Riders of city e-bikes and cargo bikes start from traffic lights with heavy loads and often in the wrong gear. Bicycle makers want a rear-wheel gear hub whose ratio changes without steps, while riding and under load. It has no motor: the drive comes by chain from a mid-mounted motor and the rider, 100 Nm at the crank through a 2 to 1 chain drive. The bicycles stand outdoors in rain and road salt and are often pushed backward. A workshop must be able to change a worn freewheel without opening the oil-filled part.

| Need | Target or limit |
|---|---|
| Volume | 100,000 a year |
| Wheel turns per sprocket turn | from 0.6 or less to 1.8 or more |
| Torque at the sprocket, any ratio, no slip | 50 Nm |
| Wheel load; brake torque | 1,500 N; 200 Nm |
| Largest diameter | 155 mm |
| Mass, filled | 3.2 kg |
| Shift pulley | at most 120 degrees of turn and 5 Nm |
| Freewheel take-up | within 20 degrees |
| Factory cost | €120 |
| Frame | 135 mm between faces; dropouts 4 to 8 mm thick; M10 × 1 axle nuts; keyed washers for flats 8 mm apart; at least 20 mm of axle outside each face |
| Brake rotor | six M5 on a 44 mm circle, 34 mm spigot, 15.3 mm inside the left frame face |
| Sprocket | nine-spline, 2.3 mm thick, 18 teeth or more, M31 × 1 lockring |
| Rim | 36 spokes of 2.3 mm |
| Cable pulley | 40 splines, 16.8 mm across, pushed on from the right; its housing must be held from turning |

---

**1. Low gear sets the loads**

At a ratio near 0.5, 50 Nm at the sprocket becomes 100 Nm at the wheel. The difference, 50 Nm, must go through the fixed axle into the frame. An 18-tooth sprocket has a pitch radius of 36.6 mm, so the chain pulls with 50/0.0366 = 1,370 N.

**2. Rolling balls instead of a belt**

A belt variator needs two shafts side by side. With flanges of 155 mm the drum's bore is about 120 mm, which leaves pulleys of 30 mm radius. In low gear the input belt runs at about 15 mm and pulls with 50/0.015 = 3.3 kN, and a gear train must bring the drive back to the wheel's axis. I choose balls on tilting axles between an input and an output ring, all coaxial. With contacts at 45 degrees, a tilt of 18 degrees gives cos 27/cos 63 = 1.96 one way and 0.51 the other.

**3. Six balls of 26 mm**

They stand on a 66 mm circle, 7 mm apart. Seven would be 66 × sin 25.7° − 26 = 2.6 mm apart, too little for the carrier's posts; eight would overlap. Larger balls would ease the contacts, but scaling the hub to 155 mm takes it from about 2.75 to 2.75 × (155/138)² = 3.5 kg, over the limit. The flanges stay at 138 mm. A hardened idler ring inside the balls takes their inward push. Ring tracks and idler are hollow-ground to spread the contacts. Balls, rings and idler are 100Cr6.

**4. A clamp that grows with torque**

A fixed spring would press with the low-gear load all the time. Instead, eight 6 × 6 mm rollers on each side climb 4.5 degree ramps at 48.2 mm radius. The clamp is 100/(0.0482 × tan 4.5°) = 26 kN in low gear at full torque, but 2.6 kN at 10 Nm and 1 to 1. The ramps ask a traction coefficient of tan 4.5° × 48.2/42.2 × sin 45° = 0.064. Small springs keep the rings touching at rest.

**5. Keeping 26 kN inside the shell**

A 75 × 100 mm needle thrust bearing takes the load at the drive-side wall. At the other end a cover closes the loop through an M112 × 1.5 thread, with no ring of screws and bosses. Its right-hand thread is tightened by braking. Shell and cover are aluminium A380; steel would weigh almost three times as much and break the mass limit.

**6. Steering the balls to a new ratio**

Pushing the axles over directly means dragging contacts loaded with 26/6/sin 45° = 6 kN each. Instead a plate with slots slanted 28 degrees skews the axles slightly, and the rolling balls steer themselves until the skew is gone. The pulley turns a 24-tooth pinion; three 48-tooth sector gears with 6 mm cranks twist the plate by 10 degrees for 106 degrees at the pulley. The pinion's tube turns on a PTFE-lined bush to keep the effort low.

**7. Being pushed backward**

Then the steering works the wrong way and the skew grows. A stop plate on the carrier's posts catches the axles' end guides, which don't spin, at about 1 degree, before the balls touch the posts.

**8. Wheel, chain and pulley on one end**

The input sleeve's bearing lies inside the shell's bearing, with centres 1.7 mm apart. The pair takes 8.7 mm of width instead of 14, and the wheel's load goes almost straight through the sleeve. The right frame face is a toothed nut, small enough for the pulley to pass, which also anchors the pulley's housing.

**9. A freewheel outside the oil**

Three pawls work in 21 teeth: 360/21 = 17.1 degrees. As 21 divides by three, all pawls engage together, with 50/0.0169/3 = 1 kN each. The driver slides onto the shift tube and is held by a snap ring; its own rubber lip keeps water out.

**10. Processes that the cost allows**

- Die-cast, then turned: shell and cover. Slides form the drum between its flanges.
- Pressed and sintered: carrier, shift plate, sector gears and pawls. Cutting their slots and teeth from bar would not suit €120. They need one pressing direction.
- Forged, turned, milled, hardened and ground: traction rings and input cam ring.
- Stamped: drive plate, stop plate and the blank of the output cam ring.
- Headed: balls, planet axles, end guides, pivot pins, spacer and spline nut. Balls, planet axles and end guides are then ground.
- Turned, hardened and ground: axle (42CrMo4) and idler.
- Forged, turned, case-hardened and ground: input sleeve, freewheel driver and shift driver (16MnCr5).
- Moulded: roller cages, freewheel seal and shipping cap.
- Coiled: preload and pawl springs.
- Bought: bearings, needle cages, rollers, bush, shaft seals, O-rings, spring pins, retaining rings, left locknut and the sprocket's spacer.

**Assembly**

1. Stand the shell mouth up. Press in its bearing, then the input sleeve with its bearing and seal.
2. Lay in drive plate, thrust washer and needle cage, then the input clamp, closed on the bench.
3. Press the carrier on the axle. Add idler, balls, stop plate, shift plate, shift driver and sector gears, timed to each other, and screw in the pivot pins.
4. Lower this core in. Add the output clamp and shell seal.
5. Fill with traction fluid and screw in the cover, with its bearing, circlip, seal and O-ring, using locking compound. Fit spacer and locknut.
6. Slide on the freewheel; the sleeve's cone folds its pawls in. Fit snap ring, spline nut and cap. Put the sprocket's spacer in the box.

**Check against the brief**

- Ratio: low end met, 0.51. High end 1.96 by geometry, but missed at full torque: the carrier's twist lowers it to an estimated 1.78. The shift plate's arc slots must run further toward high gear, and the carrier's slots further inward; at 106 of 120 degrees the pulley has travel to spare, but the room for the extra tilt beside the input ring has to be worked out.
- 50 Nm without slip: to be tested. Contacts reach an estimated 3.4 GPa, high for a traction drive.
- Wheel load: to be tested. At the axle, with all of it at mid-span, 1,500 × 135/4 = 51 Nm gives 190 MPa in the 14 mm journal; this leaves out the chain's pull, the thread reliefs, the shell and the bearings. It also leaves out the 50 Nm that the axle carries into the frame: if one end takes it all, the shear in its 8.7 mm relief is 50 × 16/(π × 0.0087³) = 387 MPa. How the two ends share it, and the reliefs' fatigue strength, must be worked out before release. Brake torque: to be tested.
- Diameter: met, 138 mm.
- Mass: met. I aimed at 2.45 kg; the pieces add up to an estimated 2.75 kg, plus about 0.05 kg of fluid, which is still within the limit.
- Pulley: turn met, 106 degrees. Torque to be tested; estimated 3.2 Nm.
- Take-up: met at the ratchet, 17.1 degrees. The clamps then wind up further under load, by an estimated 25 degrees of the sprocket in low gear.
- Freewheel change: missed for worn ratchet teeth. They are cut in the input sleeve, which comes out only through the oil-filled part; they must move to a ring that can be changed from outside. For driver and pawls, to be tested. Spline nut and snap ring come off and the oil seals stay, but the nut also retains the shift tube, which must be held in while the driver slides off.
- Frame: met, 135 mm and 25.5 mm of axle outside each face. The flats begin 3.7 mm out, so that the keyed washer reaches them on a 4 mm dropout; from 5.5 mm out, it would need a plain washer under it.
- Rotor: met, six M5 on 44 mm, a 34 mm spigot and 67.5 − 52.2 = 15.3 mm to the frame face.
- Rim: met, 2 × 18 holes of 2.9 mm.
- Cable pulley: met, 40 splines, 16.8 mm across; the nut that it passes is 15.6 mm across, and its teeth hold the housing.
- Sprocket: met, with a 2.2 mm spacer inside it, which comes in the box. The splines end 0.3 mm short of its outer face; standing 1.6 mm beyond it, they would stop the lockring.
- Rain, salt and backward pushing: to be tested.
- Volume: to be tested at the milled ramps and shift splines, which are slow to make at this number; the other processes suit it.
- Cost: not costed. Die-casting, sintering, stamping and catalogue bearings serve it.

**Weak spots, of which I accept only the last two**

- A 90 kg rider standing on a 170 mm crank gives 90 × 9.81 × 0.17/2 = 75 Nm at the sprocket. In low gear the rollers reach the ramps' ends at about 65 Nm; above that only the fluid's reserve prevents slip. The ramps must run on until the clamp can follow the standing rider, who asks 150/(0.0482 × tan 4.5°) = 40 kN; this takes the contacts to about 3.9 GPa, so balls and rings may have to grow, at a cost in mass. The fitting instructions tell the bicycle maker to set the motor so that it adds nothing above the brief's 100 Nm at the crank: 50 Nm more at the sprocket would ask 250/(0.0482 × tan 4.5°) = 66 kN and bring about 4.6 GPa, which dents the balls. The model that follows has none of the changes I call for yet, and the hub can't be released before they are made.
- The shell's thread relief and the traction rings' ramp ends have little margin at that limit. A pulsating-torque test should watch both. Before it, the shell needs a thicker wall round the relief and the traction rings more metal behind the ramp ends, sized for the higher clamp; the spoke circle must move outward to clear that wall, for which the flanges have room.
- At a standstill the pulley moves only until the end guides meet the stop plate.
- The output cam ring's blank wastes much plate.

design.py (build123d, millimetres) builds the pieces and their assembly, and ends with product, the parts list, where each made piece names the folder of its shop programs. Part 1 of 2:

FILE: design.py
"""Stepless ball-traction rear hub. Each piece's z runs along the axle, plus toward the sprocket."""
from math import acos, asin, atan2, cos, degrees, radians, sin, sqrt, tan

from build123d import *


# Axle, from the middle of the hub
SPACING, AXLE_END, THREAD_D, PITCH, FLATS, FLAT_START, FLAT_RUN_R = 135, 93, 10, 1, 8, 71.2, 3
TIP_CHAMFER, CENTRE_D, NUT_AF, NUT_H = 1.5, 4.2, 16, 5
NUT_Z = SPACING / 2 - NUT_H
SPACER_D, SPACER_BORE = 17, 12.2
LEFT_JOURNAL_D, SEAT_D, PILOT_D, JOURNAL_D, JOURNAL_END = 12, 15, 15.3, 13.96, 61
NECK_D, NECK_L, NECK_R, AXLE_MODULE, AXLE_TEETH = 8.7, 2.5, 0.8, 0.5, 34  # thread reliefs, and the teeth that hold the carrier
NUT_MODULE, NUT_TEETH, NUT_GROOVE_D, NUT_GROOVE_Z, NUT_GROOVE_W = 0.4, 37, 14.6, 4.4, 0.9  # spline nut

# Shell
FLANGE_R, FLANGE_IN, FLANGE_OUT, RIM_IN, RIM_OUT, DRUM_R = 69, 24.2, 28.4, 24.8, 26.9, 56
STEP_R, STEP_Z, BOSS_R, BOSS_FOOT, BOSS_Z = 57.8, 35.8, 31, 38.5, 45
SPOKES, SPOKE_R, SPOKE_D, SPOKE_SINK, SINK_LEAN, SHELL_TURN = 18, 62.5, 2.9, 4.5, 12, 2
MOUTH_R, MOUTH_Z, LEDGE_Z, BORE_R, LEDGE_R, THRUST_Z, THRUST_FILLET = 59, -39, -27.2, 52.7, 53.4, 29.8, 2.5
TUBE_Z = THRUST_Z - 0.8  # the mouth of the bearing's seat
COVER_THREAD, COVER_PITCH, THREAD_END, SEAL_BORE_R, RELIEF_Z, RELIEF_FILLET = 112, 1.5, -35.7, 56.5, -29.6, 1.5
THREAD_R = COVER_THREAD / 2
MARK_ANGLE, MARK_W = -122, 0.8
LUGS, LUG_W, LUG_R, LUG_ROOT, LUG_H = 18, 8, 54.6, 51.6, 3.4

# Cover: its rotor face has the ISO six-bolt pattern, M5 on a 44 circle
COVER_R, COVER_Z, COVER_OUT, ROTOR_Z, SPIGOT_R, SPIGOT_Z, LIP_R = 58.3, -27.9, -40.8, -52.2, 17, -54, 12
COVER_HUB_R, COVER_WALL_IN, COVER_WALL_OUT, COVER_CHAMFER = 18.6, -36, -40, 1.7
COVER_O_RING, COVER_GROOVE_Z, COVER_GROOVE_W, COVER_GROOVE_R, COVER_LAND_R = (109, 2), -38, 2.7, 55, SEAL_BORE_R - 0.1
ROTOR_BOLTS, ROTOR_R, ROTOR_M, ROTOR_CORE, ROTOR_TAP, ROTOR_DRILL, ROTOR_BOSS_R = 6, 22, 5, 4.2, 9, 11.5, 5.5
CIRCLIP_GROOVE_D, CIRCLIP_T, CIRCLIP_BORE = 29.4, 1.2, 24  # DIN 472, bore 28

# Bought bearings and seals: bore, outside, width, and where each begins
LEFT_BEARING, LEFT_BEARING_Z = (12, 28, 8), -52
IDLER_BEARING = (15, 32, 9)
SLEEVE_BEARING, SLEEVE_BEARING_Z = (20, 32, 7), 26.8  # inside the shell bearing, so that the wheel's load goes straight through the sleeve
SHELL_BEARING, SHELL_BEARING_Z = (40, 52, 7), 28.5
NOSE_BEARING, NOSE_BEARING_Z = (17, 26, 5), 51.7
SHIFT_BUSH, SHIFT_BUSH_Z = (14, 16, 25), 22.5
COVER_SEAL, COVER_SEAL_Z = (15, 30, 5), -41.3
SLEEVE_SEAL, SLEEVE_Z = (20, 28, 4), 22.7
SHELL_SEAL, SHELL_SEAL_Z = (40, 47, 4), 40.8
PLANET_CAGE, DRIVER_CAGE, THRUST_CAGE, THRUST_WASHER = (5, 8, 8), (20, 24, 10), (75, 100, 4), (75, 100, 1)
TIGHT_BORE, TIGHT_SHAFT = 0.0005, 0.01  # housings are N7, under size by this share; shafts are m5, over size by this much
SLIP = 0.01  # seats of rings that stand still under their load, and needle races, are g6 and G6, loose by this much

# Traction core, from the plane of the balls: the wheel turns cos(CONTACT - tilt) / cos(CONTACT + tilt) times
# for a turn of the sprocket, from 0.51 to 1.96 by geometry. It runs in 60 ml of traction fluid
CORE_Z, BALLS, BALL_D, BALL_L, BALL_R, CONTACT = -4, 6, 26, 24.4, 33, 45
PIN_CAGES, PIN_D, PIN_L, GUIDE_D, GUIDE_AT, GUIDE_NECK_R, GUIDE_FOOT = 3, 5, 38, 10, 16.5, 4.2, 12.3
IDLER_R, IDLER_RIM, IDLER_GROOVE, IDLER_W, IDLER_BORE = BALL_R - BALL_D / 2, 20.5, 14.5, 10, 32.06
PLATE_R, PLATE_IN, PLATE_OUT, HUB_IN, HUB_R, SLOT_W, SLOT_FOOT, TILT = 40.5, 14.1, 18.6, 8, 12.5, 10.15, 27.5, 20
POSTS, POST_R, POST_IN, POST_W, POST_TOP, BALL_ROOM = 3, 36, 31, 11, 13.5, 14
RIM_HOLE_D, RIM_HOLE_R, WEB_HOLE_D, WEB_HOLE_R, CARRIER_BORE = 10, 32, 7, 18, PILOT_D - 0.02
BALL_ANGLES = [30 + 360 / BALLS * k for k in range(BALLS)]

# Shifting: a twist of the shift plate skews the planet axles. The slots slant so that, riding forward, the balls steer
# along them until the skew is gone. Rolling backward the skew grows, until the end guides meet the stop plate
STOP_T, STOP_SLOT_W, STOP_BORE, FLOAT = 1.5, 10.9, 30, 0.1
STOP_EYE_W, STOP_EYE_L = 4.1, 4.5  # the pivot pins' eyes are long along the radius: they take up the posts' scatter, and still centre the plate
STOP_TOP = POST_TOP + STOP_T
GEARS_AT, SLOT_SLANT, SHIFT_LOW, SHIFT_HIGH = 20.7, -28, -63, 43
MODULE, PINION_TEETH, SECTOR_TEETH, SECTOR_USED, BACKLASH, PINION_END = 1, 24, 48, 10, 0.06, 21.5
SECTOR_T, SECTOR_BOSS_R, CRANK, CRANK_D, CRANK_L = 3.5, 4.8, 6, 4, 5.4
PIVOT_D, PIVOT_M, PIVOT_THREAD_L, PIVOT_HEAD_D, PIVOT_HEAD_H, PIVOT_KEY, PIVOT_SOCKET = 6, 4, 9.5, 9, 1.5, 3, 2.5
PIVOT_L, PIVOT_CORE, PIVOT_TAP, PIVOT_DRILL = GEARS_AT + SECTOR_T + 2 * FLOAT - STOP_TOP, 3.3, 10, 12
SHIFT_FOOT, SHIFT_END, SHIFT_BORE = CORE_Z + PLATE_OUT + 0.2, JOURNAL_END - 0.3, 14.2
SPLINES, SPLINE_R, FLUTE_D, FLUTE_R = 40, 8.4, 1, 8.45
SHIFT_O_RING, O_GROOVE_Z, O_GROOVE_W, O_GROOVE_D = (14, 1.5), 48.4, 2, 16.5
CLIP_Z, CLIP_T, CLIP_GROOVE_D, CLIP_D = NOSE_BEARING_Z + NOSE_BEARING[2], 1, 16.2, 19.6

# Clamp, from the plane of the balls: springs wind the rollers up the ramps, and torque rolls them higher. The ramps ask a traction
# coefficient of 0.064, and clamp with 26 kN at the rated torque in low gear. At about 34 kN the rollers reach their ends
RING_IN, RING_R, RING_FRONT, RING_BACK, RING_LIP, LAND_IN, TRACK_R = 41.2, 51.4, 7.3, 15.5, 10.3, 45, 26
ROLLERS, ROLLER_D, ROLLER_L, ROLLER_R, ROLLER_Z = 8, 6, 6, 48.2, 17.25
RAMP, WIND, CLIMB, RAMP_END_R, RAMP_IN, RAMP_OUT = 4.5, 1.5, 10, 5, 42.5, 53
RISE = ROLLER_R * radians(1) * tan(radians(RAMP))  # for each degree that a roller climbs
RAMP_DEPTH = RING_BACK - ROLLER_Z + WIND * RISE + ROLLER_D / 2 / cos(radians(RAMP))
CAM_FACE, CAM_BACK = 2 * ROLLER_Z - RING_BACK, THRUST_Z - CORE_Z - THRUST_CAGE[2] - THRUST_WASHER[2]
WEB_IN, WEB_Z, CROWN_R, CROWN_Z = 34, 26.5, THRUST_CAGE[0] / 2 - 0.1, THRUST_Z - CORE_Z - 0.2
CAGE_IN, CAGE_R, CAGE_T, SKIRT_H = 43.8, 52.4, 3, 2.5
PEGS, PEG_D, PEG_L, PEG_DEPTH, PEG_ANGLE, PEG_R, PEG_TRAVEL = 2, 2.5, 6, 3.2, 21, 47.4, 8
SPRING_D, SPRING_WIRE, SPRING_L, SPRING_FREE = 3, 0.45, 13, 20
ARMS, ARM_W, ARM_R, ARM_ROOT, DRIVE_T, HEX_AF, WINDOW_R, WINDOW_L, WINDOW_W = 6, 9, 36.8, 32.3, 2.5, 36, 24.5, 16, 5
DRIVE_Z = CORE_Z + CAM_BACK + 0.2

# Freewheel
SLEEVE_END, SLEEVE_COLLAR_R, SLEEVE_MOUTH_R, SLEEVE_TRACK_D = 44.5, 21.5, 18.2, 39.86
RATCHET_FLOOR, RATCHET_Z, RATCHET_END = SLEEVE_BEARING_Z + SLEEVE_BEARING[2], 35.4, 40.5
RATCHET_TEETH, RATCHET_TIP, RATCHET_ROOT = 21, 16.3, 17.5
PAWLS, PAWL_AT, PAWL_D, PAWL_L, PAWL_W, PAWL_UNDER, PAWL_SWING = 3, 13.4, 3.35, 7.2, 6, 1.15, 14
PAWL_SEAT_D, POCKET_FLOOR, POCKET_LIP, POCKET_DEPTH, PAWL_SPRING_HOLE = 3.5, 12.05, -0.6, 6.15, 1.85
PAWL_SPRING_D, PAWL_SPRING_WIRE, PAWL_SPRING_AT, PAWL_SPRING_L, PAWL_SPRING_FREE = 2.5, 0.25, 5, 3.2, 4.8
DRIVER_Z, DRIVER_BODY_R, DRIVER_BORE = RATCHET_FLOOR + 0.6, 16, 20.4
DRIVER_CAGE_Z = NOSE_BEARING_Z - DRIVER_CAGE[2] - 0.2
WIPER_Z, WIPER_SEAT_R, WIPER_R, WIPER_LIP_Z = 42.6, 15.6, 17, 43.3  # the freewheel's seal
DRIVER_FLANGE_R, DRIVER_FLANGE_Z, SPROCKET_Z, NOSE_Z, NOSE_RELIEF, NOSE_THREAD, DRIVER_END = 19, 45, 46.5, 50.7, 1.3, 31, 57
# Seat for a nine-spline HG sprocket: one of 2.3 outside a spacer of 2.2, where the chain clears the shell, or a belt sprocket of 4.5
# The splines end short of its outer face, so that the lockring clamps it
SPROCKET_SPLINES, SPROCKET_R, SPROCKET_ROOT, SPROCKET_GAP, SPLINE_FILLET = 9, 17.4, 15.6, 6.7, 1
GAP_ANGLES = [-12 + 360 / SPROCKET_SPLINES * k for k in range(SPROCKET_SPLINES)]
GAP_ANGLES.append(GAP_ANGLES[4] + 6)  # one gap is wider, for the sprocket's key tab

# Shipping cap, from the face of the spline nut
CAP_R, CAP_T, CAP_HOLE, CAP_L, CAP_BORE, CAP_SLEEVE_R, RIBS, RIB_R, RIB_T = 16, 1.8, 12, 7.8, 18.6, 10.3, 10, 13, 1.2
PADS, PAD_W, PAD_L, PAD_GRIP = 3, 3, 9.2, 0.15  # pads that spring the sleeve out of round on the shift splines


def polar(r, angle):
    return r * cos(radians(angle)), r * sin(radians(angle))


def housing_r(bearing):
    return bearing[1] * (1 - TIGHT_BORE) / 2


def shaft_r(bearing):
    return (bearing[0] + TIGHT_SHAFT) / 2


def outline(points, plane=Plane.XZ):
    """A face through (r, z) corners; a third number rounds its corner."""
    with BuildSketch(plane) as sketch:
        with BuildLine():
            Polyline([p[:2] for p in points], close=True)
        make_face()
        for p in (p for p in points if len(p) == 3):
            fillet(sketch.vertices().sort_by_distance((*p[:2], 0))[0], p[2])
    return sketch.sketch


def turned(points, count, start=0):
    """The same corners, repeated evenly round the axis."""
    return [(*tuple(Vector(*p[:2]).rotate(Axis.Z, start + 360 / count * k))[:2], *p[2:]) for k in range(count) for p in points]


def gear(module, teeth):
    """An involute wheel of 20 degrees with a tooth on +x."""
    pitch = module * teeth / 2
    base, root, tip = pitch * cos(radians(20)), pitch - 1.25 * module, pitch + module
    involute = lambda r: degrees(tan(acos(base / r)) - acos(base / r))
    half = lambda r: 90 / teeth - degrees(BACKLASH * module / 2 / pitch) + involute(pitch) - involute(r)
    foot = max(base, root)
    with BuildSketch() as tooth:
        with BuildLine():
            flanks = [ThreePointArc([polar(r, side * half(r)) for r in (foot, pitch, tip)]) for side in (1, -1)]
            RadiusArc(flanks[0] @ 1, flanks[1] @ 1, tip)
            Polyline(flanks[0] @ 0, polar(root - module / 2, half(foot)), polar(root - module / 2, -half(foot)), flanks[1] @ 0)
        make_face()
    with BuildSketch() as wheel:
        Circle(root)
        with PolarLocations(0, teeth):
            add(tooth.sketch)
    return wheel.sketch


def ramps(face_z, way):
    """The hollows in which the rollers climb, in a face that looks up (way 1) or down (-1). Their floors are level along each radius."""
    low = RAMP_END_R / cos(radians(RAMP)) - RAMP_DEPTH
    with BuildPart() as hollow:
        for r in (RAMP_IN, RAMP_OUT):
            middle, half = Vector(0, low + RISE * CLIMB / 2), Vector(r * tan(radians(CLIMB / 2)), -RISE * CLIMB / 2)
            with BuildSketch(Plane.YZ.offset(r)):
                SlotCenterPoint(middle, middle + half, 2 * RAMP_END_R)
        loft(ruled=True)
    face = Pos(0, 0, face_z) * Rot(90 - 90 * way, 0, 0)
    return [face * place * hollow.part for place in PolarLocations(0, ROLLERS, -CLIMB / 2)]


def twist(shift):
    """How far the shift plate turns for a turn of the shift driver."""
    x, y = polar(CRANK, shift * PINION_TEETH / SECTOR_TEETH)
    return degrees(atan2(y, POST_R - x))


def make_ring(bore, outside, width, chamfered=0):
    with BuildPart() as ring:
        with BuildSketch():
            Circle(outside / 2)
            if bore:
                Circle(bore / 2, mode=Mode.SUBTRACT)
        extrude(amount=width)
        if chamfered:
            chamfer(ring.edges().filter_by(GeomType.CIRCLE), chamfered)
    return ring.part


SHELL_OUTSIDE = [
    (BOSS_R - 0.8, BOSS_Z, 1.5), (BOSS_R, BOSS_FOOT, 2), (STEP_R - 0.4, STEP_Z, 2.5), (STEP_R, FLANGE_OUT, 1.5),
    (FLANGE_R, RIM_OUT, 0.9), (FLANGE_R, RIM_IN, 0.9), (DRUM_R, FLANGE_IN, 4), (DRUM_R, -FLANGE_IN, 4),
    (FLANGE_R, -RIM_IN, 0.9), (FLANGE_R, -RIM_OUT, 0.9), (MOUTH_R + 1, -FLANGE_OUT + 0.25, 0.5), (MOUTH_R + 0.8, MOUTH_Z + 1.5)]
SHELL_WEB = [(38, THRUST_Z), (37, 34, 2), (30, 35, 2), (29.3, TUBE_Z)]
SHELL_RELIEF = [(THREAD_R + 0.2, RELIEF_Z), (THREAD_R + 0.2, LEDGE_Z - 1.1, RELIEF_FILLET), (LEDGE_R, LEDGE_Z)]


def shell_seats():
    """The boss's bore, from the bearing's mouth to the seal's."""
    seat_r, seat_z, seal_r = housing_r(SHELL_BEARING), SHELL_BEARING_Z + SHELL_BEARING[2], SHELL_SEAL[1] / 2
    return [(seat_r + 0.2, TUBE_Z), (seat_r, TUBE_Z + 0.3), (seat_r, seat_z), (seat_r - 1.2, seat_z),
            (seat_r - 1.2, SHELL_SEAL_Z - 1.5), (seal_r, SHELL_SEAL_Z - 0.3), (seal_r, BOSS_Z - 0.3)]


def make_shell():
    with BuildPart() as shell:
        revolve(outline([
            (SHELL_SEAL[1] / 2 + 0.3, BOSS_Z), *SHELL_OUTSIDE, (MOUTH_R, MOUTH_Z), (SEAL_BORE_R + 0.6, MOUTH_Z), (SEAL_BORE_R, MOUTH_Z + 1.5),
            (SEAL_BORE_R, THREAD_END), (THREAD_R, THREAD_END + 0.5), (THREAD_R, RELIEF_Z - 0.4), *SHELL_RELIEF,
            (BORE_R, FLANGE_IN), (BORE_R, THRUST_Z, THRUST_FILLET), *SHELL_WEB, *shell_seats()]), Axis.Z)
        add(cast_hollows(), mode=Mode.SUBTRACT)
        with Locations(spoke_mouths(outer=True)):
            CounterSinkHole(SPOKE_D / 2, SPOKE_SINK / 2, 4, 90)
        with Locations(spoke_mouths(outer=False)), Locations((0, 0, -SPOKE_SINK / 2)):
            Cone(0, SPOKE_SINK * 0.75, SPOKE_SINK * 0.75, mode=Mode.SUBTRACT, align=(Align.CENTER, Align.CENTER, Align.MIN))
    return shell.part


def cast_hollows():
    with BuildPart() as hollows:
        with BuildSketch(Plane.XY.offset(THREAD_END)), PolarLocations(LUG_R - 1.5, LUGS):  # slots for the output cam ring
            RectangleRounded(4, LUG_W + 0.7, 1)
        extrude(amount=COVER_Z + LUG_H + 0.4 - THREAD_END, taper=1)
        with Locations(Rot(0, 0, MARK_ANGLE) * Pos(BOSS_R - 1, 0, BOSS_Z) * Rot(45, 0, 0)):  # notch in the boss
            Box(9, MARK_W, MARK_W)
    return hollows.part


def spoke_mouths(outer):
    """The spoke holes' mouths, z pointing out of them. The two flanges are staggered by half a pitch."""
    r, z0, z1 = (STEP_R, FLANGE_OUT, RIM_OUT) if outer else (DRUM_R, FLANGE_IN, RIM_IN)
    z = z0 + (z1 - z0) * (SPOKE_R - r) / (FLANGE_R - r)
    lean = 0 if outer else 180 - SINK_LEAN  # the inner countersinks lean past the other flange
    sides = Pos(), Rot(180, 0, 180 / SPOKES)
    return [side * place * Pos(0, 0, z) * Rot(0, lean, 0) for side in sides for place in PolarLocations(SPOKE_R, SPOKES)]


COVER_DISH = [(51.5, COVER_OUT, 1), (51, -34, 2), (41, -32.7, 3), (27, COVER_WALL_OUT, 3), (COVER_HUB_R + 0.6, COVER_WALL_OUT, 1.5)]
COVER_INSIDE = [(26, COVER_WALL_IN, 3), (39.5, COVER_Z - 0.5, 1.5), (40, COVER_Z)]
CIRCLIP_Z = LEFT_BEARING_Z + LEFT_BEARING[2]


def rotor_bosses(top):
    foot = COVER_WALL_OUT + 1.5
    with BuildPart() as bosses:
        with BuildSketch(Plane.XY.offset(foot)), PolarLocations(ROTOR_R, ROTOR_BOLTS):
            Circle(ROTOR_BOSS_R)
            Rectangle(6, 2 * ROTOR_BOSS_R, align=(Align.MAX, Align.CENTER))
        extrude(amount=top - foot, taper=2)
    return bosses.part


def rotor_holes():
    return [Pos(0, 0, ROTOR_Z) * place * Rot(180, 0, 0) for place in PolarLocations(ROTOR_R, ROTOR_BOLTS)]


def make_cover():
    seat_r, seal_r, groove_end = housing_r(LEFT_BEARING), COVER_SEAL[1] / 2, COVER_GROOVE_Z + COVER_GROOVE_W
    with BuildPart() as cover:
        revolve(outline([
            (THREAD_R - COVER_CHAMFER, COVER_Z), (THREAD_R, COVER_Z - COVER_CHAMFER), (THREAD_R, groove_end), (COVER_GROOVE_R, groove_end),
            (COVER_GROOVE_R, COVER_GROOVE_Z), (COVER_LAND_R, COVER_GROOVE_Z), (COVER_LAND_R, MOUTH_Z),
            (COVER_R, MOUTH_Z), (COVER_R, COVER_OUT + 0.8), (COVER_R - 0.8, COVER_OUT), *COVER_DISH,
            (COVER_HUB_R, ROTOR_Z), (SPIGOT_R, ROTOR_Z), (SPIGOT_R, SPIGOT_Z), (LIP_R, SPIGOT_Z), (LIP_R, LEFT_BEARING_Z),
            (seat_r, LEFT_BEARING_Z), (seat_r, COVER_SEAL_Z), (seal_r, COVER_SEAL_Z), (seal_r, COVER_WALL_IN - 0.5),
            (seal_r + 0.5, COVER_WALL_IN), *COVER_INSIDE]), Axis.Z)
        add(rotor_bosses(ROTOR_Z))
        with BuildSketch(Plane.XY.offset(CIRCLIP_Z)):
            Circle(CIRCLIP_GROOVE_D / 2)
        extrude(amount=CIRCLIP_T + 0.1, mode=Mode.SUBTRACT)
        with Locations(rotor_holes()):
            Hole(ROTOR_M / 2, ROTOR_TAP)
            Hole(ROTOR_CORE / 2, ROTOR_DRILL)
    return cover.part


AXLE_STEPS = 1 - NUT_Z + NECK_L, CIRCLIP_Z, CORE_Z - PLATE_OUT, CORE_Z - PLATE_IN, CORE_Z - IDLER_BEARING[2] / 2


def axle_end(way):
    """Chamfered tip and centre hole, from the thread to the axis."""
    return [(THREAD_D / 2, way * (AXLE_END - TIP_CHAMFER)), (THREAD_D / 2 - TIP_CHAMFER, way * AXLE_END),
            (CENTRE_D / 2, way * AXLE_END), (0, way * (AXLE_END - CENTRE_D / 2 / tan(radians(30))))]


def thread_relief(z, way):
    """From the shoulder at z to the thread."""
    return [(NECK_D / 2, z, NECK_R), (NECK_D / 2, z + way * 1.2), (THREAD_D / 2, z + way * NECK_L)]

def make_axle():
    left, seat, pilot, idler, journal = LEFT_JOURNAL_D / 2, SEAT_D / 2, PILOT_D / 2, shaft_r(IDLER_BEARING), JOURNAL_D / 2
    neck, shoulder, hub, teeth, collar = AXLE_STEPS
    with BuildPart() as axle:
        revolve(outline([
            *axle_end(-1)[::-1], *thread_relief(neck, -1)[::-1], (left - 0.5, neck), (left, neck + 1), (left, shoulder),
            (seat - 0.3, shoulder), (seat, shoulder + 0.8), (seat, hub - 0.5), (pilot, hub), (pilot, teeth + 1), (idler, teeth + 1),
            (idler, 1), (journal, 3), (journal, JOURNAL_END - 0.8), (journal - 0.25, JOURNAL_END), *thread_relief(JOURNAL_END, 1),
            *axle_end(1)]), Axis.Z)
        with BuildSketch(Plane.XY.offset(teeth)):
            add(gear(AXLE_MODULE, AXLE_TEETH))
        extrude(amount=collar - teeth)
        with BuildSketch(Plane.YZ), GridLocations(FLATS + 2 * FLAT_RUN_R, 2 * FLAT_START + 30, 2, 2):  # flats for the keyed washers
            SlotCenterToCenter(30, 2 * FLAT_RUN_R, rotation=90)
        extrude(amount=THREAD_D, both=True, mode=Mode.SUBTRACT)
    return axle.part


def make_spline_nut():
    """The right-hand frame face. The cable interface slides over it onto the shift driver, keys on these teeth, and clips in the groove."""
    with BuildPart() as nut:
        with BuildSketch():
            add(gear(NUT_MODULE, NUT_TEETH))
            Circle(THREAD_D / 2, mode=Mode.SUBTRACT)
        extrude(amount=SPACING / 2 - JOURNAL_END)
        with BuildSketch(Plane.XY.offset(NUT_GROOVE_Z)):
            Circle(THREAD_D)
            Circle(NUT_GROOVE_D / 2, mode=Mode.SUBTRACT)
        extrude(amount=NUT_GROOVE_W, mode=Mode.SUBTRACT)
    return nut.part


def post_tops():
    return [Pos(0, 0, POST_TOP) * place for place in PolarLocations(POST_R, POSTS)]


def plate_holes():
    with BuildSketch() as holes:
        with PolarLocations(RIM_HOLE_R, POSTS, 180 / POSTS):
            Circle(RIM_HOLE_D / 2)
        with PolarLocations(WEB_HOLE_R, BALLS):
            Circle(WEB_HOLE_D / 2)
    return holes.sketch


def make_carrier(stock=0):
    """With stock in its bore it is the sintered blank, not yet drilled."""
    with BuildPart() as carrier:
        with BuildSketch(Plane.XY.offset(-PLATE_OUT)):
            Circle(PLATE_R)
            Circle(CARRIER_BORE / 2 - stock, mode=Mode.SUBTRACT)
            add(plate_holes(), mode=Mode.SUBTRACT)
            with PolarLocations(SLOT_FOOT + 10, BALLS, BALL_ANGLES[0]):
                SlotCenterToCenter(20, SLOT_W, mode=Mode.SUBTRACT)
        extrude(amount=PLATE_OUT - PLATE_IN)
        with BuildSketch(Plane.XY.offset(-PLATE_IN)):
            with PolarLocations(PLATE_R, POSTS):
                Rectangle(2 * (PLATE_R - POST_IN), POST_W)
            Circle(PLATE_R, mode=Mode.INTERSECT)
            with PolarLocations(BALL_R, BALLS, BALL_ANGLES[0]):
                Circle(BALL_ROOM, mode=Mode.SUBTRACT)
        extrude(amount=PLATE_IN + POST_TOP)
        with BuildSketch(Plane.XY.offset(-PLATE_IN)):
            Circle(HUB_R)
            add(gear(AXLE_MODULE, AXLE_TEETH), mode=Mode.SUBTRACT)
            Circle(AXLE_MODULE * (AXLE_TEETH - 1) / 2, mode=Mode.SUBTRACT)
        extrude(amount=PLATE_IN - HUB_IN)
        if not stock:
            with Locations(post_tops()):
                Hole(PIVOT_M / 2, PIVOT_TAP)
                Hole(PIVOT_CORE / 2, PIVOT_DRILL)
    return carrier.part


STOP_SIDE = [(SLOT_FOOT - STOP_SLOT_W / 2 - 0.3, STOP_SLOT_W / 2, STOP_SLOT_W / 2 - 0.5), (PLATE_R - 0.3, STOP_SLOT_W / 2, 1)]
STOP_OUTLINE = turned([*[(x, -y, r) for x, y, r in STOP_SIDE[::-1]], *STOP_SIDE, (*polar(PLATE_R + 0.8, 180 / BALLS), 20)], BALLS, BALL_ANGLES[0])
STOP_HOLES = [(0, 0, STOP_BORE), *turned([(RIM_HOLE_R, 0, RIM_HOLE_D)], POSTS, 180 / POSTS)]


def make_stop_plate():
    """Its radial slots hold the planet axles' skew to about 1 degree, so that the balls touch nothing but rings and idler.
    The posts hold it clear of the balls, which the clamp moves toward it in low gear."""
    with BuildPart() as plate:
        with BuildSketch():
            add(outline(STOP_OUTLINE, Plane.XY))
            for x, y, diameter in STOP_HOLES:
                with Locations((x, y)):
                    Circle(diameter / 2, mode=Mode.SUBTRACT)
            with PolarLocations(POST_R, POSTS):
                SlotOverall(STOP_EYE_L, STOP_EYE_W, mode=Mode.SUBTRACT)
        extrude(amount=STOP_T)
    return plate.part


def make_shift_plate():
    room = degrees(0.15 / POST_R)  # the ends of the arc slots meet the pivot pins and stop the shift
    travel = Edge.make_circle(POST_R, start_angle=room - twist(SHIFT_HIGH), end_angle=-room - twist(SHIFT_LOW))
    with BuildPart() as plate:
        with BuildSketch(Plane.XY.offset(PLATE_OUT)):
            Circle(PLATE_R)
            Circle((JOURNAL_D + 0.14) / 2, mode=Mode.SUBTRACT)
            add(plate_holes(), mode=Mode.SUBTRACT)
            with PolarLocations(BALL_R, BALLS, BALL_ANGLES[0]), Locations(Rot(0, 0, SLOT_SLANT) * Pos(5.5, 0)):
                SlotCenterToCenter(24, SLOT_W, mode=Mode.SUBTRACT)
            with PolarLocations(0, POSTS):
                SlotArc(travel, PIVOT_D + 0.3, mode=Mode.SUBTRACT)
                with Locations((POST_R - CRANK / 2 - 0.2, 0)):
                    SlotCenterToCenter(CRANK, CRANK_D + 0.2, mode=Mode.SUBTRACT)
        extrude(amount=STOP_TOP + FLOAT - PLATE_OUT)
    return plate.part


def make_sector_gear():
    half, root = 180 / SECTOR_TEETH * SECTOR_USED, MODULE * (SECTOR_TEETH / 2 - 1.25)
    side = [polar(SECTOR_BOSS_R, 60), polar(root - 2, 180 - half), polar(root + 8, 180 - half)]
    with BuildPart() as sector:
        with BuildSketch():
            add(gear(MODULE, SECTOR_TEETH), rotation=180 / SECTOR_TEETH)
            Polygon(*side, (-2 * root, 0), *[(x, -y) for x, y in side[::-1]], align=None, mode=Mode.INTERSECT)
            Circle(SECTOR_BOSS_R)
        extrude(amount=SECTOR_T)
        with BuildSketch(), Locations((-CRANK / 2, 0)):
            SlotCenterToCenter(CRANK, 2 * SECTOR_BOSS_R - 0.3)
        extrude(amount=PLATE_OUT + FLOAT - GEARS_AT)
        Hole((PIVOT_D + 0.2) / 2)
        with BuildSketch(), Locations((-CRANK, 0)):
            Circle(CRANK_D / 2)
        extrude(amount=-CRANK_L)
    return sector.part


PIVOT_TOP = PIVOT_L + PIVOT_HEAD_H
PIVOT_BODY = [(PIVOT_D / 2, 0), (PIVOT_D / 2, PIVOT_L), (PIVOT_HEAD_D / 2, PIVOT_L), (PIVOT_HEAD_D / 2, PIVOT_TOP - 0.4),
              (PIVOT_HEAD_D / 2 - 0.4, PIVOT_TOP), (0, PIVOT_TOP)]


def make_pivot_pin():
    """Screwed into a post. Its shoulder clamps the stop plate and leaves shift plate and sector gear their float."""
    with BuildPart() as pin:
        revolve(outline([(0, -PIVOT_THREAD_L), (PIVOT_M / 2, -PIVOT_THREAD_L), (PIVOT_M / 2, 0), *PIVOT_BODY]), Axis.Z)
        with BuildSketch(Plane.XY.offset(PIVOT_TOP)):
            RegularPolygon(PIVOT_KEY / 2, 6, major_radius=False)
        extrude(amount=-PIVOT_SOCKET, mode=Mode.SUBTRACT)
    return pin.part


def make_shift_driver():
    race, nose, tip = (SLEEVE_BEARING[0] - SLIP) / 2, (NOSE_BEARING[0] - SLIP) / 2, MODULE * (PINION_TEETH / 2 + 1)
    bore, seat, seat_end, groove_end = SHIFT_BORE / 2, SHIFT_BUSH[1] / 2, SHIFT_BUSH_Z + SHIFT_BUSH[2], CLIP_Z + CLIP_T + 0.1
    with BuildPart() as driver:
        revolve(outline([
            (seat + 0.4, SHIFT_FOOT), (tip, SHIFT_FOOT), (tip, PINION_END - 1), (race, PINION_END), (race, NOSE_BEARING_Z - 1),
            (race - 0.4, NOSE_BEARING_Z), (nose, NOSE_BEARING_Z), (nose, CLIP_Z), (CLIP_GROOVE_D / 2, CLIP_Z), (CLIP_GROOVE_D / 2, groove_end),
            (SPLINE_R, groove_end), (SPLINE_R, SHIFT_END), (bore, SHIFT_END), (bore, seat_end), (seat, seat_end), (seat, SHIFT_FOOT + 0.9)]), Axis.Z)
        with BuildSketch(Plane.XY.offset(SHIFT_FOOT)):  # pinion
            Circle(tip + 1)
            add(gear(MODULE, PINION_TEETH), mode=Mode.SUBTRACT)
        extrude(amount=PINION_END - SHIFT_FOOT, mode=Mode.SUBTRACT)
        with BuildSketch(Plane.XY.offset(O_GROOVE_Z)):
            Circle(O_GROOVE_D / 2)
        extrude(amount=O_GROOVE_W, mode=Mode.SUBTRACT)
        # Splines for the pulley of the maker's cable interface. A hob would run out into the bearing seat, so they have round roots
        with BuildSketch(Plane.XY.offset(groove_end)), PolarLocations(FLUTE_R, SPLINES):
            Circle(FLUTE_D / 2)
        extrude(amount=SHIFT_END - groove_end, mode=Mode.SUBTRACT)
    return driver.part


def make_idler():
    """Its groove spreads the balls' load. It slides on its bearing, so that it follows them along the axle."""
    with BuildPart() as idler:
        add(make_ring(IDLER_BORE, 2 * IDLER_RIM, IDLER_W, 0.5))
        with Locations((0, 0, IDLER_W / 2)):
            Torus(IDLER_R + IDLER_GROOVE, IDLER_GROOVE, mode=Mode.SUBTRACT)
    return idler.part


def make_planet_ball():
    with BuildPart() as ball:
        Sphere(BALL_D / 2)
        Box(BALL_D + 1, BALL_D + 1, BALL_L, mode=Mode.INTERSECT)
        Hole(PLANET_CAGE[1] / 2)
    return ball.part


def make_planet_axle():
    return make_ring(0, PIN_D, PIN_L, 0.4)


def make_end_guide():
    """A ball end about the origin, on a cone that reaches to the planet ball."""
    foot, top, bore = GUIDE_FOOT - GUIDE_AT, PIN_L / 2 - GUIDE_AT, PIN_D / 2 - 0.01
    with BuildPart() as guide:
        with BuildSketch(Plane.XZ):
            with BuildLine():
                arc = CenterArc((0, 0), GUIDE_D / 2, -8, 8 + 90 - degrees(acos(top / (GUIDE_D / 2))))
                Polyline(arc @ 1, (bore, top), (bore, foot), (GUIDE_NECK_R, foot), arc @ 0)
            make_face()
        revolve(axis=Axis.Z)
    return guide.part


TRACK_CENTRE = Vector(BALL_R, 0) + Vector(polar(BALL_D / 2 - TRACK_R, CONTACT))


def make_traction_ring():
    """Its track is hollow, to spread the balls' load."""
    with BuildPart() as ring:
        with BuildSketch(Plane.XZ):
            add(outline([(RING_IN, RING_FRONT), (RING_R - 3, RING_FRONT), (RING_R, RING_FRONT + 3), (RING_R, RING_BACK),
                         (LAND_IN, RING_BACK), (RING_IN, RING_LIP)], Plane.XY))
            with Locations(TRACK_CENTRE):
                Circle(TRACK_R, mode=Mode.SUBTRACT)
        revolve(axis=Axis.Z)
        add(ramps(RING_BACK, 1), mode=Mode.SUBTRACT)
    return ring.part


def make_roller_cage():
    """As it stands on the cam ring, wound up the ramps by its springs. Its pockets narrow away from that ring, and keep rollers and springs in."""
    under, over, skirt = ROLLER_Z - CAGE_T / 2, ROLLER_Z + CAGE_T / 2, LAND_IN - 0.2
    with BuildPart() as cage:
        revolve(outline([(CAGE_IN, under), (CAGE_R, under), (CAGE_R, over), (skirt, over), (skirt - 0.05, over + SKIRT_H),
                         (CAGE_IN + 0.1, over + SKIRT_H)]), Axis.Z)
        for depth, lip in ((CAGE_T - 0.5, 0), (CAGE_T, 0.7)):
            with BuildSketch(Plane.XY.offset(over)):
                with PolarLocations(ROLLER_R, ROLLERS, WIND):
                    RectangleRounded(ROLLER_L + 0.2, ROLLER_D + 0.2 - lip / 2, 0.2)
                with PolarLocations(PEG_R, PEGS, PEG_ANGLE):
                    with Locations((0, (PEG_D + SPRING_L - 1) / 2)):
                        RectangleRounded(SPRING_D + 0.4 - lip, SPRING_L + 1, 0.2)
                    with Locations((-0.3, -PEG_TRAVEL / 2)):
                        RectangleRounded(PEG_D + 1.5, PEG_TRAVEL + PEG_D, 0.4)
            extrude(amount=-depth, mode=Mode.SUBTRACT)
    return cage.part


def peg_holes():
    return [Pos(0, 0, CAM_FACE) * place * Rot(180, 0, 0) for place in PolarLocations(PEG_R, PEGS, PEG_ANGLE)]


def make_input_cam_ring():
    """Its back is the thrust needles' race. Its crown centres their cage and washer, and takes the drive plate's arms."""
    with BuildPart() as ring:
        revolve(outline([(LAND_IN, CAM_FACE), (RING_R, CAM_FACE), (RING_R, CAM_BACK), (CROWN_R, CAM_BACK), (CROWN_R, CROWN_Z - 0.4),
                         (CROWN_R - 0.4, CROWN_Z), (WEB_IN, CROWN_Z), (WEB_IN, WEB_Z), (LAND_IN, WEB_Z, 1.2)]), Axis.Z)
        add(ramps(CAM_FACE, -1), mode=Mode.SUBTRACT)
        with BuildSketch(Plane.XY.offset(CROWN_Z)), PolarLocations(ARM_R, ARMS):
            Rectangle(10, ARM_W + 0.2)
        extrude(amount=DRIVE_Z - CORE_Z - CROWN_Z, mode=Mode.SUBTRACT)
        with Locations(peg_holes()):
            Hole(PEG_D / 2, PEG_DEPTH)
    return ring.part


LUGGED = turned([(LUG_ROOT, -LUG_W / 2, 0.8), (LUG_R, -LUG_W / 2, 1), (LUG_R, LUG_W / 2, 1), (LUG_ROOT, LUG_W / 2, 0.8)], LUGS)


def make_output_cam_ring():
    """Its lugs are cut back, so that their slots lie in the thick metal under the shell's spoke flange."""
    with BuildPart() as ring:
        with BuildSketch(Plane.XY.offset(CORE_Z - COVER_Z)):
            add(outline(LUGGED, Plane.XY))
        extrude(amount=-LUG_H)
        with BuildSketch(Plane.XY.offset(CAM_FACE)):
            Circle(RING_R)
        extrude(amount=CORE_Z - COVER_Z - CAM_FACE)
        Hole(LAND_IN)
        add(ramps(CAM_FACE, -1), mode=Mode.SUBTRACT)
        with Locations(peg_holes()):
            Hole(PEG_D / 2, PEG_DEPTH)
    return ring.part


DRIVE_OUTLINE = turned([(ARM_ROOT, -ARM_W / 2, 1.3), (ARM_R, -ARM_W / 2, 1.3), (ARM_R, ARM_W / 2, 1.3), (ARM_ROOT, ARM_W / 2, 1.3)], ARMS)
DRIVE_HOLE = turned([((HEX_AF + 0.1) / 2 / cos(radians(30)), 0, 1.5)], 6)


def make_drive_plate():
    with BuildPart() as plate:
        with BuildSketch():
            add(outline(DRIVE_OUTLINE, Plane.XY))
            add(outline(DRIVE_HOLE, Plane.XY), mode=Mode.SUBTRACT)
            with PolarLocations(WINDOW_R, ARMS, 180 / ARMS):
                SlotOverall(WINDOW_L, WINDOW_W, rotation=90, mode=Mode.SUBTRACT)
        extrude(amount=DRIVE_T)
    return plate.part


def pawl_tip(r, reach):
    """Where an arc about a pawl's pivot crosses the circle r."""
    x = (r * r + PAWL_AT ** 2 - reach ** 2) / (2 * PAWL_AT)
    return x, -sqrt(r * r - x * x)


TOOTH_TIP, TOOTH_ROOT = Vector(pawl_tip(RATCHET_TIP, PAWL_L + 0.08)), pawl_tip(RATCHET_ROOT, PAWL_L + 0.08)
RATCHET = turned([tuple(TOOTH_TIP.rotate(Axis.Z, -1.5))[:2], tuple(TOOTH_TIP)[:2], TOOTH_ROOT], RATCHET_TEETH)
SLEEVE_HEX = turned([(HEX_AF / 2 / cos(radians(30)), 0, 2)], 6)


def sleeve_mouth():
    """The land for the freewheel's seal, and the cone that folds the pawls in."""
    pilot = RATCHET_TIP - 0.1
    return [(SLEEVE_MOUTH_R + 0.3, SLEEVE_END), (SLEEVE_MOUTH_R, SLEEVE_END - 0.5),
            (SLEEVE_MOUTH_R, RATCHET_END + SLEEVE_MOUTH_R - pilot), (pilot, RATCHET_END)]


def make_input_sleeve():
    r, track, r_end = shaft_r(SHELL_BEARING), SLEEVE_TRACK_D / 2, SHELL_BEARING_Z + SHELL_BEARING[2] + 0.5
    seat_r, seal_r = housing_r(SLEEVE_BEARING), SLEEVE_SEAL[1] / 2
    with BuildPart() as sleeve:
        revolve(outline([
            (seal_r + 0.3, SLEEVE_Z), (SLEEVE_COLLAR_R, SLEEVE_Z), (SLEEVE_COLLAR_R, SHELL_BEARING_Z), (r, SHELL_BEARING_Z), (r, r_end),
            (track, r_end), (track, SLEEVE_END - 0.8), (track - 0.3, SLEEVE_END), *sleeve_mouth(), (RATCHET_TIP - 0.1, RATCHET_Z),
            (RATCHET_ROOT + 0.2, RATCHET_Z), (RATCHET_ROOT + 0.2, RATCHET_FLOOR), (seat_r, RATCHET_FLOOR), (seat_r, SLEEVE_BEARING_Z),
            (seal_r, SLEEVE_BEARING_Z), (seal_r, SLEEVE_Z + 0.5)]), Axis.Z)
        extrude(outline(RATCHET, Plane.XY.offset(RATCHET_Z)), SLEEVE_END - RATCHET_Z, mode=Mode.SUBTRACT)
        with BuildSketch(Plane.XY.offset(SLEEVE_Z)):
            Circle(SLEEVE_COLLAR_R + 1)
            add(outline(SLEEVE_HEX, Plane.XY), mode=Mode.SUBTRACT)
        extrude(amount=DRIVE_Z + DRIVE_T - SLEEVE_Z, mode=Mode.SUBTRACT)
    return sleeve.part


def make_freewheel_seal():
    """Stretched into the driver's groove. Its lip wipes the mouth of the input sleeve."""
    bore, lip = WIPER_SEAT_R - 0.1, SLEEVE_MOUTH_R + 0.2
    with BuildPart() as seal:
        revolve(outline([(bore, WIPER_Z), (WIPER_R, WIPER_Z), (lip, WIPER_LIP_Z), (lip, WIPER_LIP_Z + 0.3), (WIPER_R, WIPER_LIP_Z + 0.3),
                         (WIPER_R, DRIVER_FLANGE_Z), (bore, DRIVER_FLANGE_Z)]), Axis.Z)
    return seal.part


def gap_arc():
    """The floor of a gap between the sprocket splines, one fillet radius above it."""
    r = SPROCKET_ROOT + SPLINE_FILLET
    half = degrees(asin((SPROCKET_GAP / 2 - SPLINE_FILLET) / r))
    return Edge.make_circle(r, start_angle=-half, end_angle=half)

def make_freewheel_driver():
    nose, cage_r, seat_r = NOSE_THREAD / 2, (DRIVER_CAGE[1] + SLIP) / 2, housing_r(NOSE_BEARING)
    with BuildPart() as driver:
        revolve(outline([
            (DRIVER_BORE / 2, DRIVER_Z), (DRIVER_BODY_R, DRIVER_Z), (DRIVER_BODY_R, WIPER_Z), (WIPER_SEAT_R, WIPER_Z),
            (WIPER_SEAT_R, DRIVER_FLANGE_Z), (DRIVER_FLANGE_R, DRIVER_FLANGE_Z),
            (DRIVER_FLANGE_R, SPROCKET_Z), (SPROCKET_R, SPROCKET_Z), (SPROCKET_R, NOSE_Z), (nose - 0.7, NOSE_Z),
            (nose - 0.7, NOSE_Z + NOSE_RELIEF), (nose, NOSE_Z + NOSE_RELIEF), (nose, DRIVER_END - 0.8), (nose - 0.8, DRIVER_END),
            (seat_r + 0.4, DRIVER_END), (seat_r, DRIVER_END - 0.4), (seat_r, NOSE_BEARING_Z), (cage_r, NOSE_BEARING_Z),
            (cage_r, DRIVER_CAGE_Z), (DRIVER_BORE / 2, DRIVER_CAGE_Z)]), Axis.Z)
        with BuildSketch(Plane.XY.offset(SPROCKET_Z)), Locations([Rot(0, 0, angle) for angle in GAP_ANGLES]):
            SlotArc(gap_arc(), 2 * SPLINE_FILLET)  # round corners, sunk below the sprocket's tabs
            with Locations(((gap_arc() @ 0).X + 1, 0)):
                Rectangle(2, SPROCKET_GAP)
        extrude(amount=NOSE_Z - SPROCKET_Z, mode=Mode.SUBTRACT)
        with BuildSketch(Plane.XY.offset(DRIVER_Z)), PolarLocations(PAWL_AT, PAWLS):  # each seat closes round its pawl's head
            Circle(PAWL_SEAT_D / 2)
            with Locations((POCKET_FLOOR - PAWL_AT, POCKET_LIP)):
                Rectangle(6, 14, align=(Align.MIN, Align.MAX))
        extrude(amount=POCKET_DEPTH, mode=Mode.SUBTRACT)
        with Locations(spring_seats(PAWL_SPRING_HOLE)):
            Hole(PAWL_SPRING_D / 2 + 0.1, PAWL_SPRING_HOLE)
    return driver.part


def spring_seats(height=0):
    """A place at this height on each pawl spring, z pointing square at the pawl's underside."""
    spring = Pos(0, 0, DRIVER_Z + PAWL_W / 2) * Rot(0, 0, PAWL_SWING) * Pos(height - PAWL_SPRING_L - PAWL_UNDER, -PAWL_SPRING_AT)
    return [place * spring * Rot(0, 90, 0) for place in PolarLocations(PAWL_AT, PAWLS)]


def make_pawl():
    """About its pivot, as it stands in a tooth."""
    x, y = pawl_tip(RATCHET_ROOT - 0.05, PAWL_L)
    heel, toe = [Vector(-PAWL_UNDER, -along).rotate(Axis.Z, PAWL_SWING) for along in (0, sqrt(PAWL_L ** 2 - PAWL_UNDER ** 2))]
    with BuildPart() as pawl:
        with BuildSketch():
            with BuildLine():
                tip = RadiusArc((x - PAWL_AT, y), toe, PAWL_L)
                Polyline(toe, heel, polar(PAWL_D / 2 - 0.05, -27), tip @ 0)
            make_face()
            Circle(PAWL_D / 2)
        extrude(amount=PAWL_W)
    return pawl.part


def make_pawl_spring():
    return make_ring(PAWL_SPRING_D - 2 * PAWL_SPRING_WIRE, PAWL_SPRING_D, PAWL_SPRING_L)


def make_preload_spring():
    return make_ring(SPRING_D - 2 * SPRING_WIRE, SPRING_D, SPRING_L)


def make_spacer():
    return make_ring(SPACER_BORE, SPACER_D, NUT_Z + LEFT_BEARING_Z, 0.4)


def make_cap():
    grip, back = SPLINE_R - PAD_GRIP, CAP_BORE / 2 + 0.3
    with BuildPart() as cap:
        revolve(outline([(grip - 0.06, 0), (grip, 0.7 - PAD_L), (grip + 0.4, -PAD_L), (back - 0.1, -PAD_L), (back, 0)]), Axis.Z)
        with BuildSketch(), PolarLocations(SPLINE_R, PADS, 180):
            Rectangle(4, PAD_W)
        extrude(amount=-PAD_L, taper=0.7, mode=Mode.INTERSECT)
        revolve(outline([(CAP_HOLE / 2, 0), (CAP_BORE / 2 - 0.1, 0), (CAP_BORE / 2, -CAP_L), (CAP_SLEEVE_R, -CAP_L), (CAP_SLEEVE_R + 0.1, 0, 0.4),
                         (CAP_R, 0), (CAP_R, CAP_T, 0.6), (CAP_HOLE / 2, CAP_T)]), Axis.Z)
        with BuildSketch(), PolarLocations((RIB_R + CAP_SLEEVE_R - 0.5) / 2, RIBS):
            Rectangle(RIB_R - CAP_SLEEVE_R + 0.5, RIB_T)
        extrude(amount=-CAP_L, taper=0.7)
    return cap.part


def make_inner_ring(bore, outside, width):
    with BuildPart() as ring:
        add(make_ring(bore, bore + 0.32 * (outside - bore), width))
        with Locations((0, 0, width / 2)):
            Torus((bore + outside) / 4, 0.15 * (outside - bore), mode=Mode.SUBTRACT)
    return ring.part


def make_outer_ring(bore, outside, width):
    """A ball bearing's outer ring, with its balls and seals as one web."""
    lip, land = bore / 2 + 0.16 * (outside - bore) + 0.05, outside / 2 - 0.16 * (outside - bore)
    with BuildPart() as ring:
        revolve(outline([(lip, 0.3), (land, 0.3), (land, 0), (outside / 2, 0), (outside / 2, width),
                         (land, width), (land, width - 0.3), (lip, width - 0.3)]), Axis.Z)
        with Locations((0, 0, width / 2)):
            Torus((bore + outside) / 4, 0.15 * (outside - bore) - 0.05)
    return ring.part


def make_seal(bore, outside, width):
    """A lip seal with its hollow toward -z, and a rib on its back."""
    lip, r = bore / 2 - 0.15, outside / 2 + 0.05
    with BuildPart() as seal:
        revolve(outline([(lip, 0.6), (lip + 0.9, 0.3), (lip + 1.2, width - 1.6), (r - 1, width - 1.6), (r - 1, 0), (r, 0),
                         (r, width - 0.5), (r - 0.6, width - 0.5), (r - 0.8, width, 0.2), (r - 1.6, width, 0.2),
                         (r - 1.8, width - 0.5), (lip + 1.2, width - 0.5), (lip + 1, width), (lip + 0.3, width)]), Axis.Z)
    return seal.part


def make_needle_cage(bore, outside, width):
    return make_ring(bore + 0.03, outside - 0.02, width)


def make_o_ring(bore, cord):
    with BuildPart() as ring:
        Torus((bore + cord) / 2, cord / 2)
    return ring.part


def make_snap_ring(bore, outside, width):
    with BuildPart() as ring:
        add(make_ring(bore, outside, width))
        with Locations((-outside / 2, 0)):
            Box(8, 2.5, 4, mode=Mode.SUBTRACT)
    return ring.part


def make_locknut():
    with BuildPart() as nut:
        with BuildSketch():
            RegularPolygon(NUT_AF / 2, 6, major_radius=False)
        extrude(amount=NUT_H)
        revolve(outline([(THREAD_D / 2, 0), (NUT_AF / 2, 0), (9.5, 1.2), (9.5, NUT_H - 1.2),
                         (NUT_AF / 2, NUT_H), (THREAD_D / 2, NUT_H)]), Axis.Z, mode=Mode.INTERSECT)
    return nut.part


if __name__ == "__main__":
    hub = Pos(0, 0, FLANGE_R) * Rot(90, 0, 0)
    at = lambda z, turn=0: hub * Pos(0, 0, z) * Rot(0, 0, turn)
    flip, core = Rot(180, 0, 0), at(CORE_Z)
    planets = [at(CORE_Z, a) * Pos(BALL_R, 0, 0) for a in BALL_ANGLES]
    posts = [at(CORE_Z + GEARS_AT, 360 / POSTS * k) * Pos(POST_R, 0, 0) for k in range(POSTS)]
    cams = [core, at(CORE_Z, SHELL_TURN) * flip]
    pegs = [cam * Rot(0, 0, PEG_ANGLE + 360 / PEGS * k) * Pos(PEG_R, 0, 0) for cam in cams for k in range(PEGS)]
    preloads = [peg * Pos(0, PEG_D / 2, ROLLER_Z) * Rot(-90, 0, 0) for peg in pegs]
    rollers = [cam * Rot(0, 0, 360 / ROLLERS * k + WIND) * Pos(ROLLER_R - ROLLER_L / 2, 0, ROLLER_Z) * Rot(0, 90, 0)
               for cam in cams for k in range(ROLLERS)]
    needle_rows = [FLOAT - BALL_L / 2 + k * (PLANET_CAGE[2] + FLOAT) for k in range(PIN_CAGES)]
    pockets = [at(DRIVER_Z, 360 / PAWLS * k) for k in range(PAWLS)]
    pawl_springs = [hub * place for place in spring_seats()]
    ball, pin, guide, needles = make_planet_ball(), make_planet_axle(), make_end_guide(), make_needle_cage(*PLANET_CAGE)
    sector, pivot, ring, cage = make_sector_gear(), make_pivot_pin(), make_traction_ring(), make_roller_cage()
    roller, peg, pawl = make_ring(0, ROLLER_D, ROLLER_L, 0.2), make_ring(1.5, PEG_D, PEG_L), make_pawl()
    preload, pawl_spring = make_preload_spring(), make_pawl_spring()
    idler_z = CORE_Z - IDLER_BEARING[2] / 2

    assembly = Compound(children=[
        at(0) * make_axle(),  # Axle-1
        at(0, SHELL_TURN) * make_shell(),  # Shell-1
        at(0, SHELL_TURN) * make_cover(),  # Cover-1
        core * make_carrier(),  # Carrier-1
        at(CORE_Z + POST_TOP) * make_stop_plate(),  # Stop plate-1
        core * make_shift_plate(),  # Shift plate-1
        at(0) * make_shift_driver(),  # Shift driver-1
        at(SHIFT_BUSH_Z) * make_ring(*SHIFT_BUSH),  # Shift bush-1
        *[post * sector for post in posts],  # Sector gear
        *[post * Pos(0, 0, STOP_TOP - GEARS_AT) * pivot for post in posts],  # Pivot pin
        at(CORE_Z - IDLER_W / 2) * make_idler(),  # Idler-1
        *[planet * ball for planet in planets],  # Planet ball
        *[planet * Pos(0, 0, -PIN_L / 2) * pin for planet in planets],  # Planet axle
        *[planet * end * Pos(0, 0, GUIDE_AT) * guide for planet in planets for end in (Pos(), flip)],  # End guide
        *[planet * Pos(0, 0, z) * needles for planet in planets for z in needle_rows],  # Planet needle cage
        *[cam * Rot(0, 0, 2 * WIND) * ring for cam in cams],  # Traction ring
        *[cam * cage for cam in cams],  # Roller cage
        *[place * roller for place in rollers],  # Cam roller
        *[place * Pos(0, 0, CAM_FACE + PEG_DEPTH - PEG_L) * peg for place in pegs],  # Spring pin
        *[place * preload for place in preloads],  # Preload spring
        cams[0] * make_input_cam_ring(),  # Input cam ring-1
        cams[1] * make_output_cam_ring(),  # Output cam ring-1
        at(DRIVE_Z) * make_drive_plate(),  # Drive plate-1
        at(0) * make_input_sleeve(),  # Input sleeve-1
        at(0) * make_freewheel_driver(),  # Freewheel driver-1
        at(0) * make_freewheel_seal(),  # Freewheel seal-1
        *[pocket * Pos(PAWL_AT, 0, 0) * pawl for pocket in pockets],  # Pawl
        *[place * pawl_spring for place in pawl_springs],  # Pawl spring
        at(CORE_Z + CAM_BACK) * make_ring(*THRUST_CAGE),  # Thrust needle cage-1
        at(THRUST_Z - THRUST_WASHER[2]) * make_ring(*THRUST_WASHER),  # Thrust washer-1
        at(DRIVER_CAGE_Z + FLOAT) * make_needle_cage(*DRIVER_CAGE),  # Driver needle cage-1
        at(LEFT_BEARING_Z) * make_inner_ring(*LEFT_BEARING),  # Left bearing inner-1
        at(LEFT_BEARING_Z) * make_outer_ring(*LEFT_BEARING),  # Left bearing outer-1
        at(idler_z) * make_inner_ring(*IDLER_BEARING),  # Idler bearing inner-1
        at(idler_z) * make_outer_ring(*IDLER_BEARING),  # Idler bearing outer-1
        at(SLEEVE_BEARING_Z) * make_inner_ring(*SLEEVE_BEARING),  # Sleeve bearing inner-1
        at(SLEEVE_BEARING_Z) * make_outer_ring(*SLEEVE_BEARING),  # Sleeve bearing outer-1
        at(SHELL_BEARING_Z) * make_inner_ring(*SHELL_BEARING),  # Shell bearing inner-1
        at(SHELL_BEARING_Z) * make_outer_ring(*SHELL_BEARING),  # Shell bearing outer-1
        at(NOSE_BEARING_Z) * make_inner_ring(*NOSE_BEARING),  # Nose bearing inner-1
        at(NOSE_BEARING_Z) * make_outer_ring(*NOSE_BEARING),  # Nose bearing outer-1
        at(COVER_SEAL_Z + COVER_SEAL[2]) * flip * make_seal(*COVER_SEAL),  # Cover seal-1
        at(SLEEVE_Z) * make_seal(*SLEEVE_SEAL),  # Sleeve seal-1
        at(SHELL_SEAL_Z) * make_seal(*SHELL_SEAL),  # Shell seal-1
        at(COVER_GROOVE_Z + COVER_GROOVE_W / 2) * make_o_ring(*COVER_O_RING),  # Cover O-ring-1
        at(O_GROOVE_Z + O_GROOVE_W / 2) * make_o_ring(*SHIFT_O_RING),  # Shift O-ring-1
        at(CLIP_Z) * make_snap_ring(CLIP_GROOVE_D, CLIP_D, CLIP_T),  # Snap ring-1
        at(CIRCLIP_Z) * make_snap_ring(CIRCLIP_BORE, CIRCLIP_GROOVE_D, CIRCLIP_T),  # Circlip-1
        at(-NUT_Z) * make_spacer(),  # Spacer-1
        at(-SPACING / 2) * make_locknut(),  # Locknut-1
        at(JOURNAL_END) * make_spline_nut(),  # Spline nut-1
        at(SPACING / 2) * make_cap(),  # Shipping cap-1
    ])

    point = lambda place, *p: list((place * Pos(*(p or (0, 0, 0)))).position)
    way = lambda place, *v: list((place * Pos(*v)).position - place.position)
    copies = lambda name, first, last: [f"{name}-{k}" for k in range(first, last + 1)]
    made = lambda folder, material, finish, **more: {"folder": folder, "material": material, "finish": finish, **more}

    steel = lambda name, **more: {"bought": name, "material": "bearing steel 100Cr6", "finish": "steel", **more}
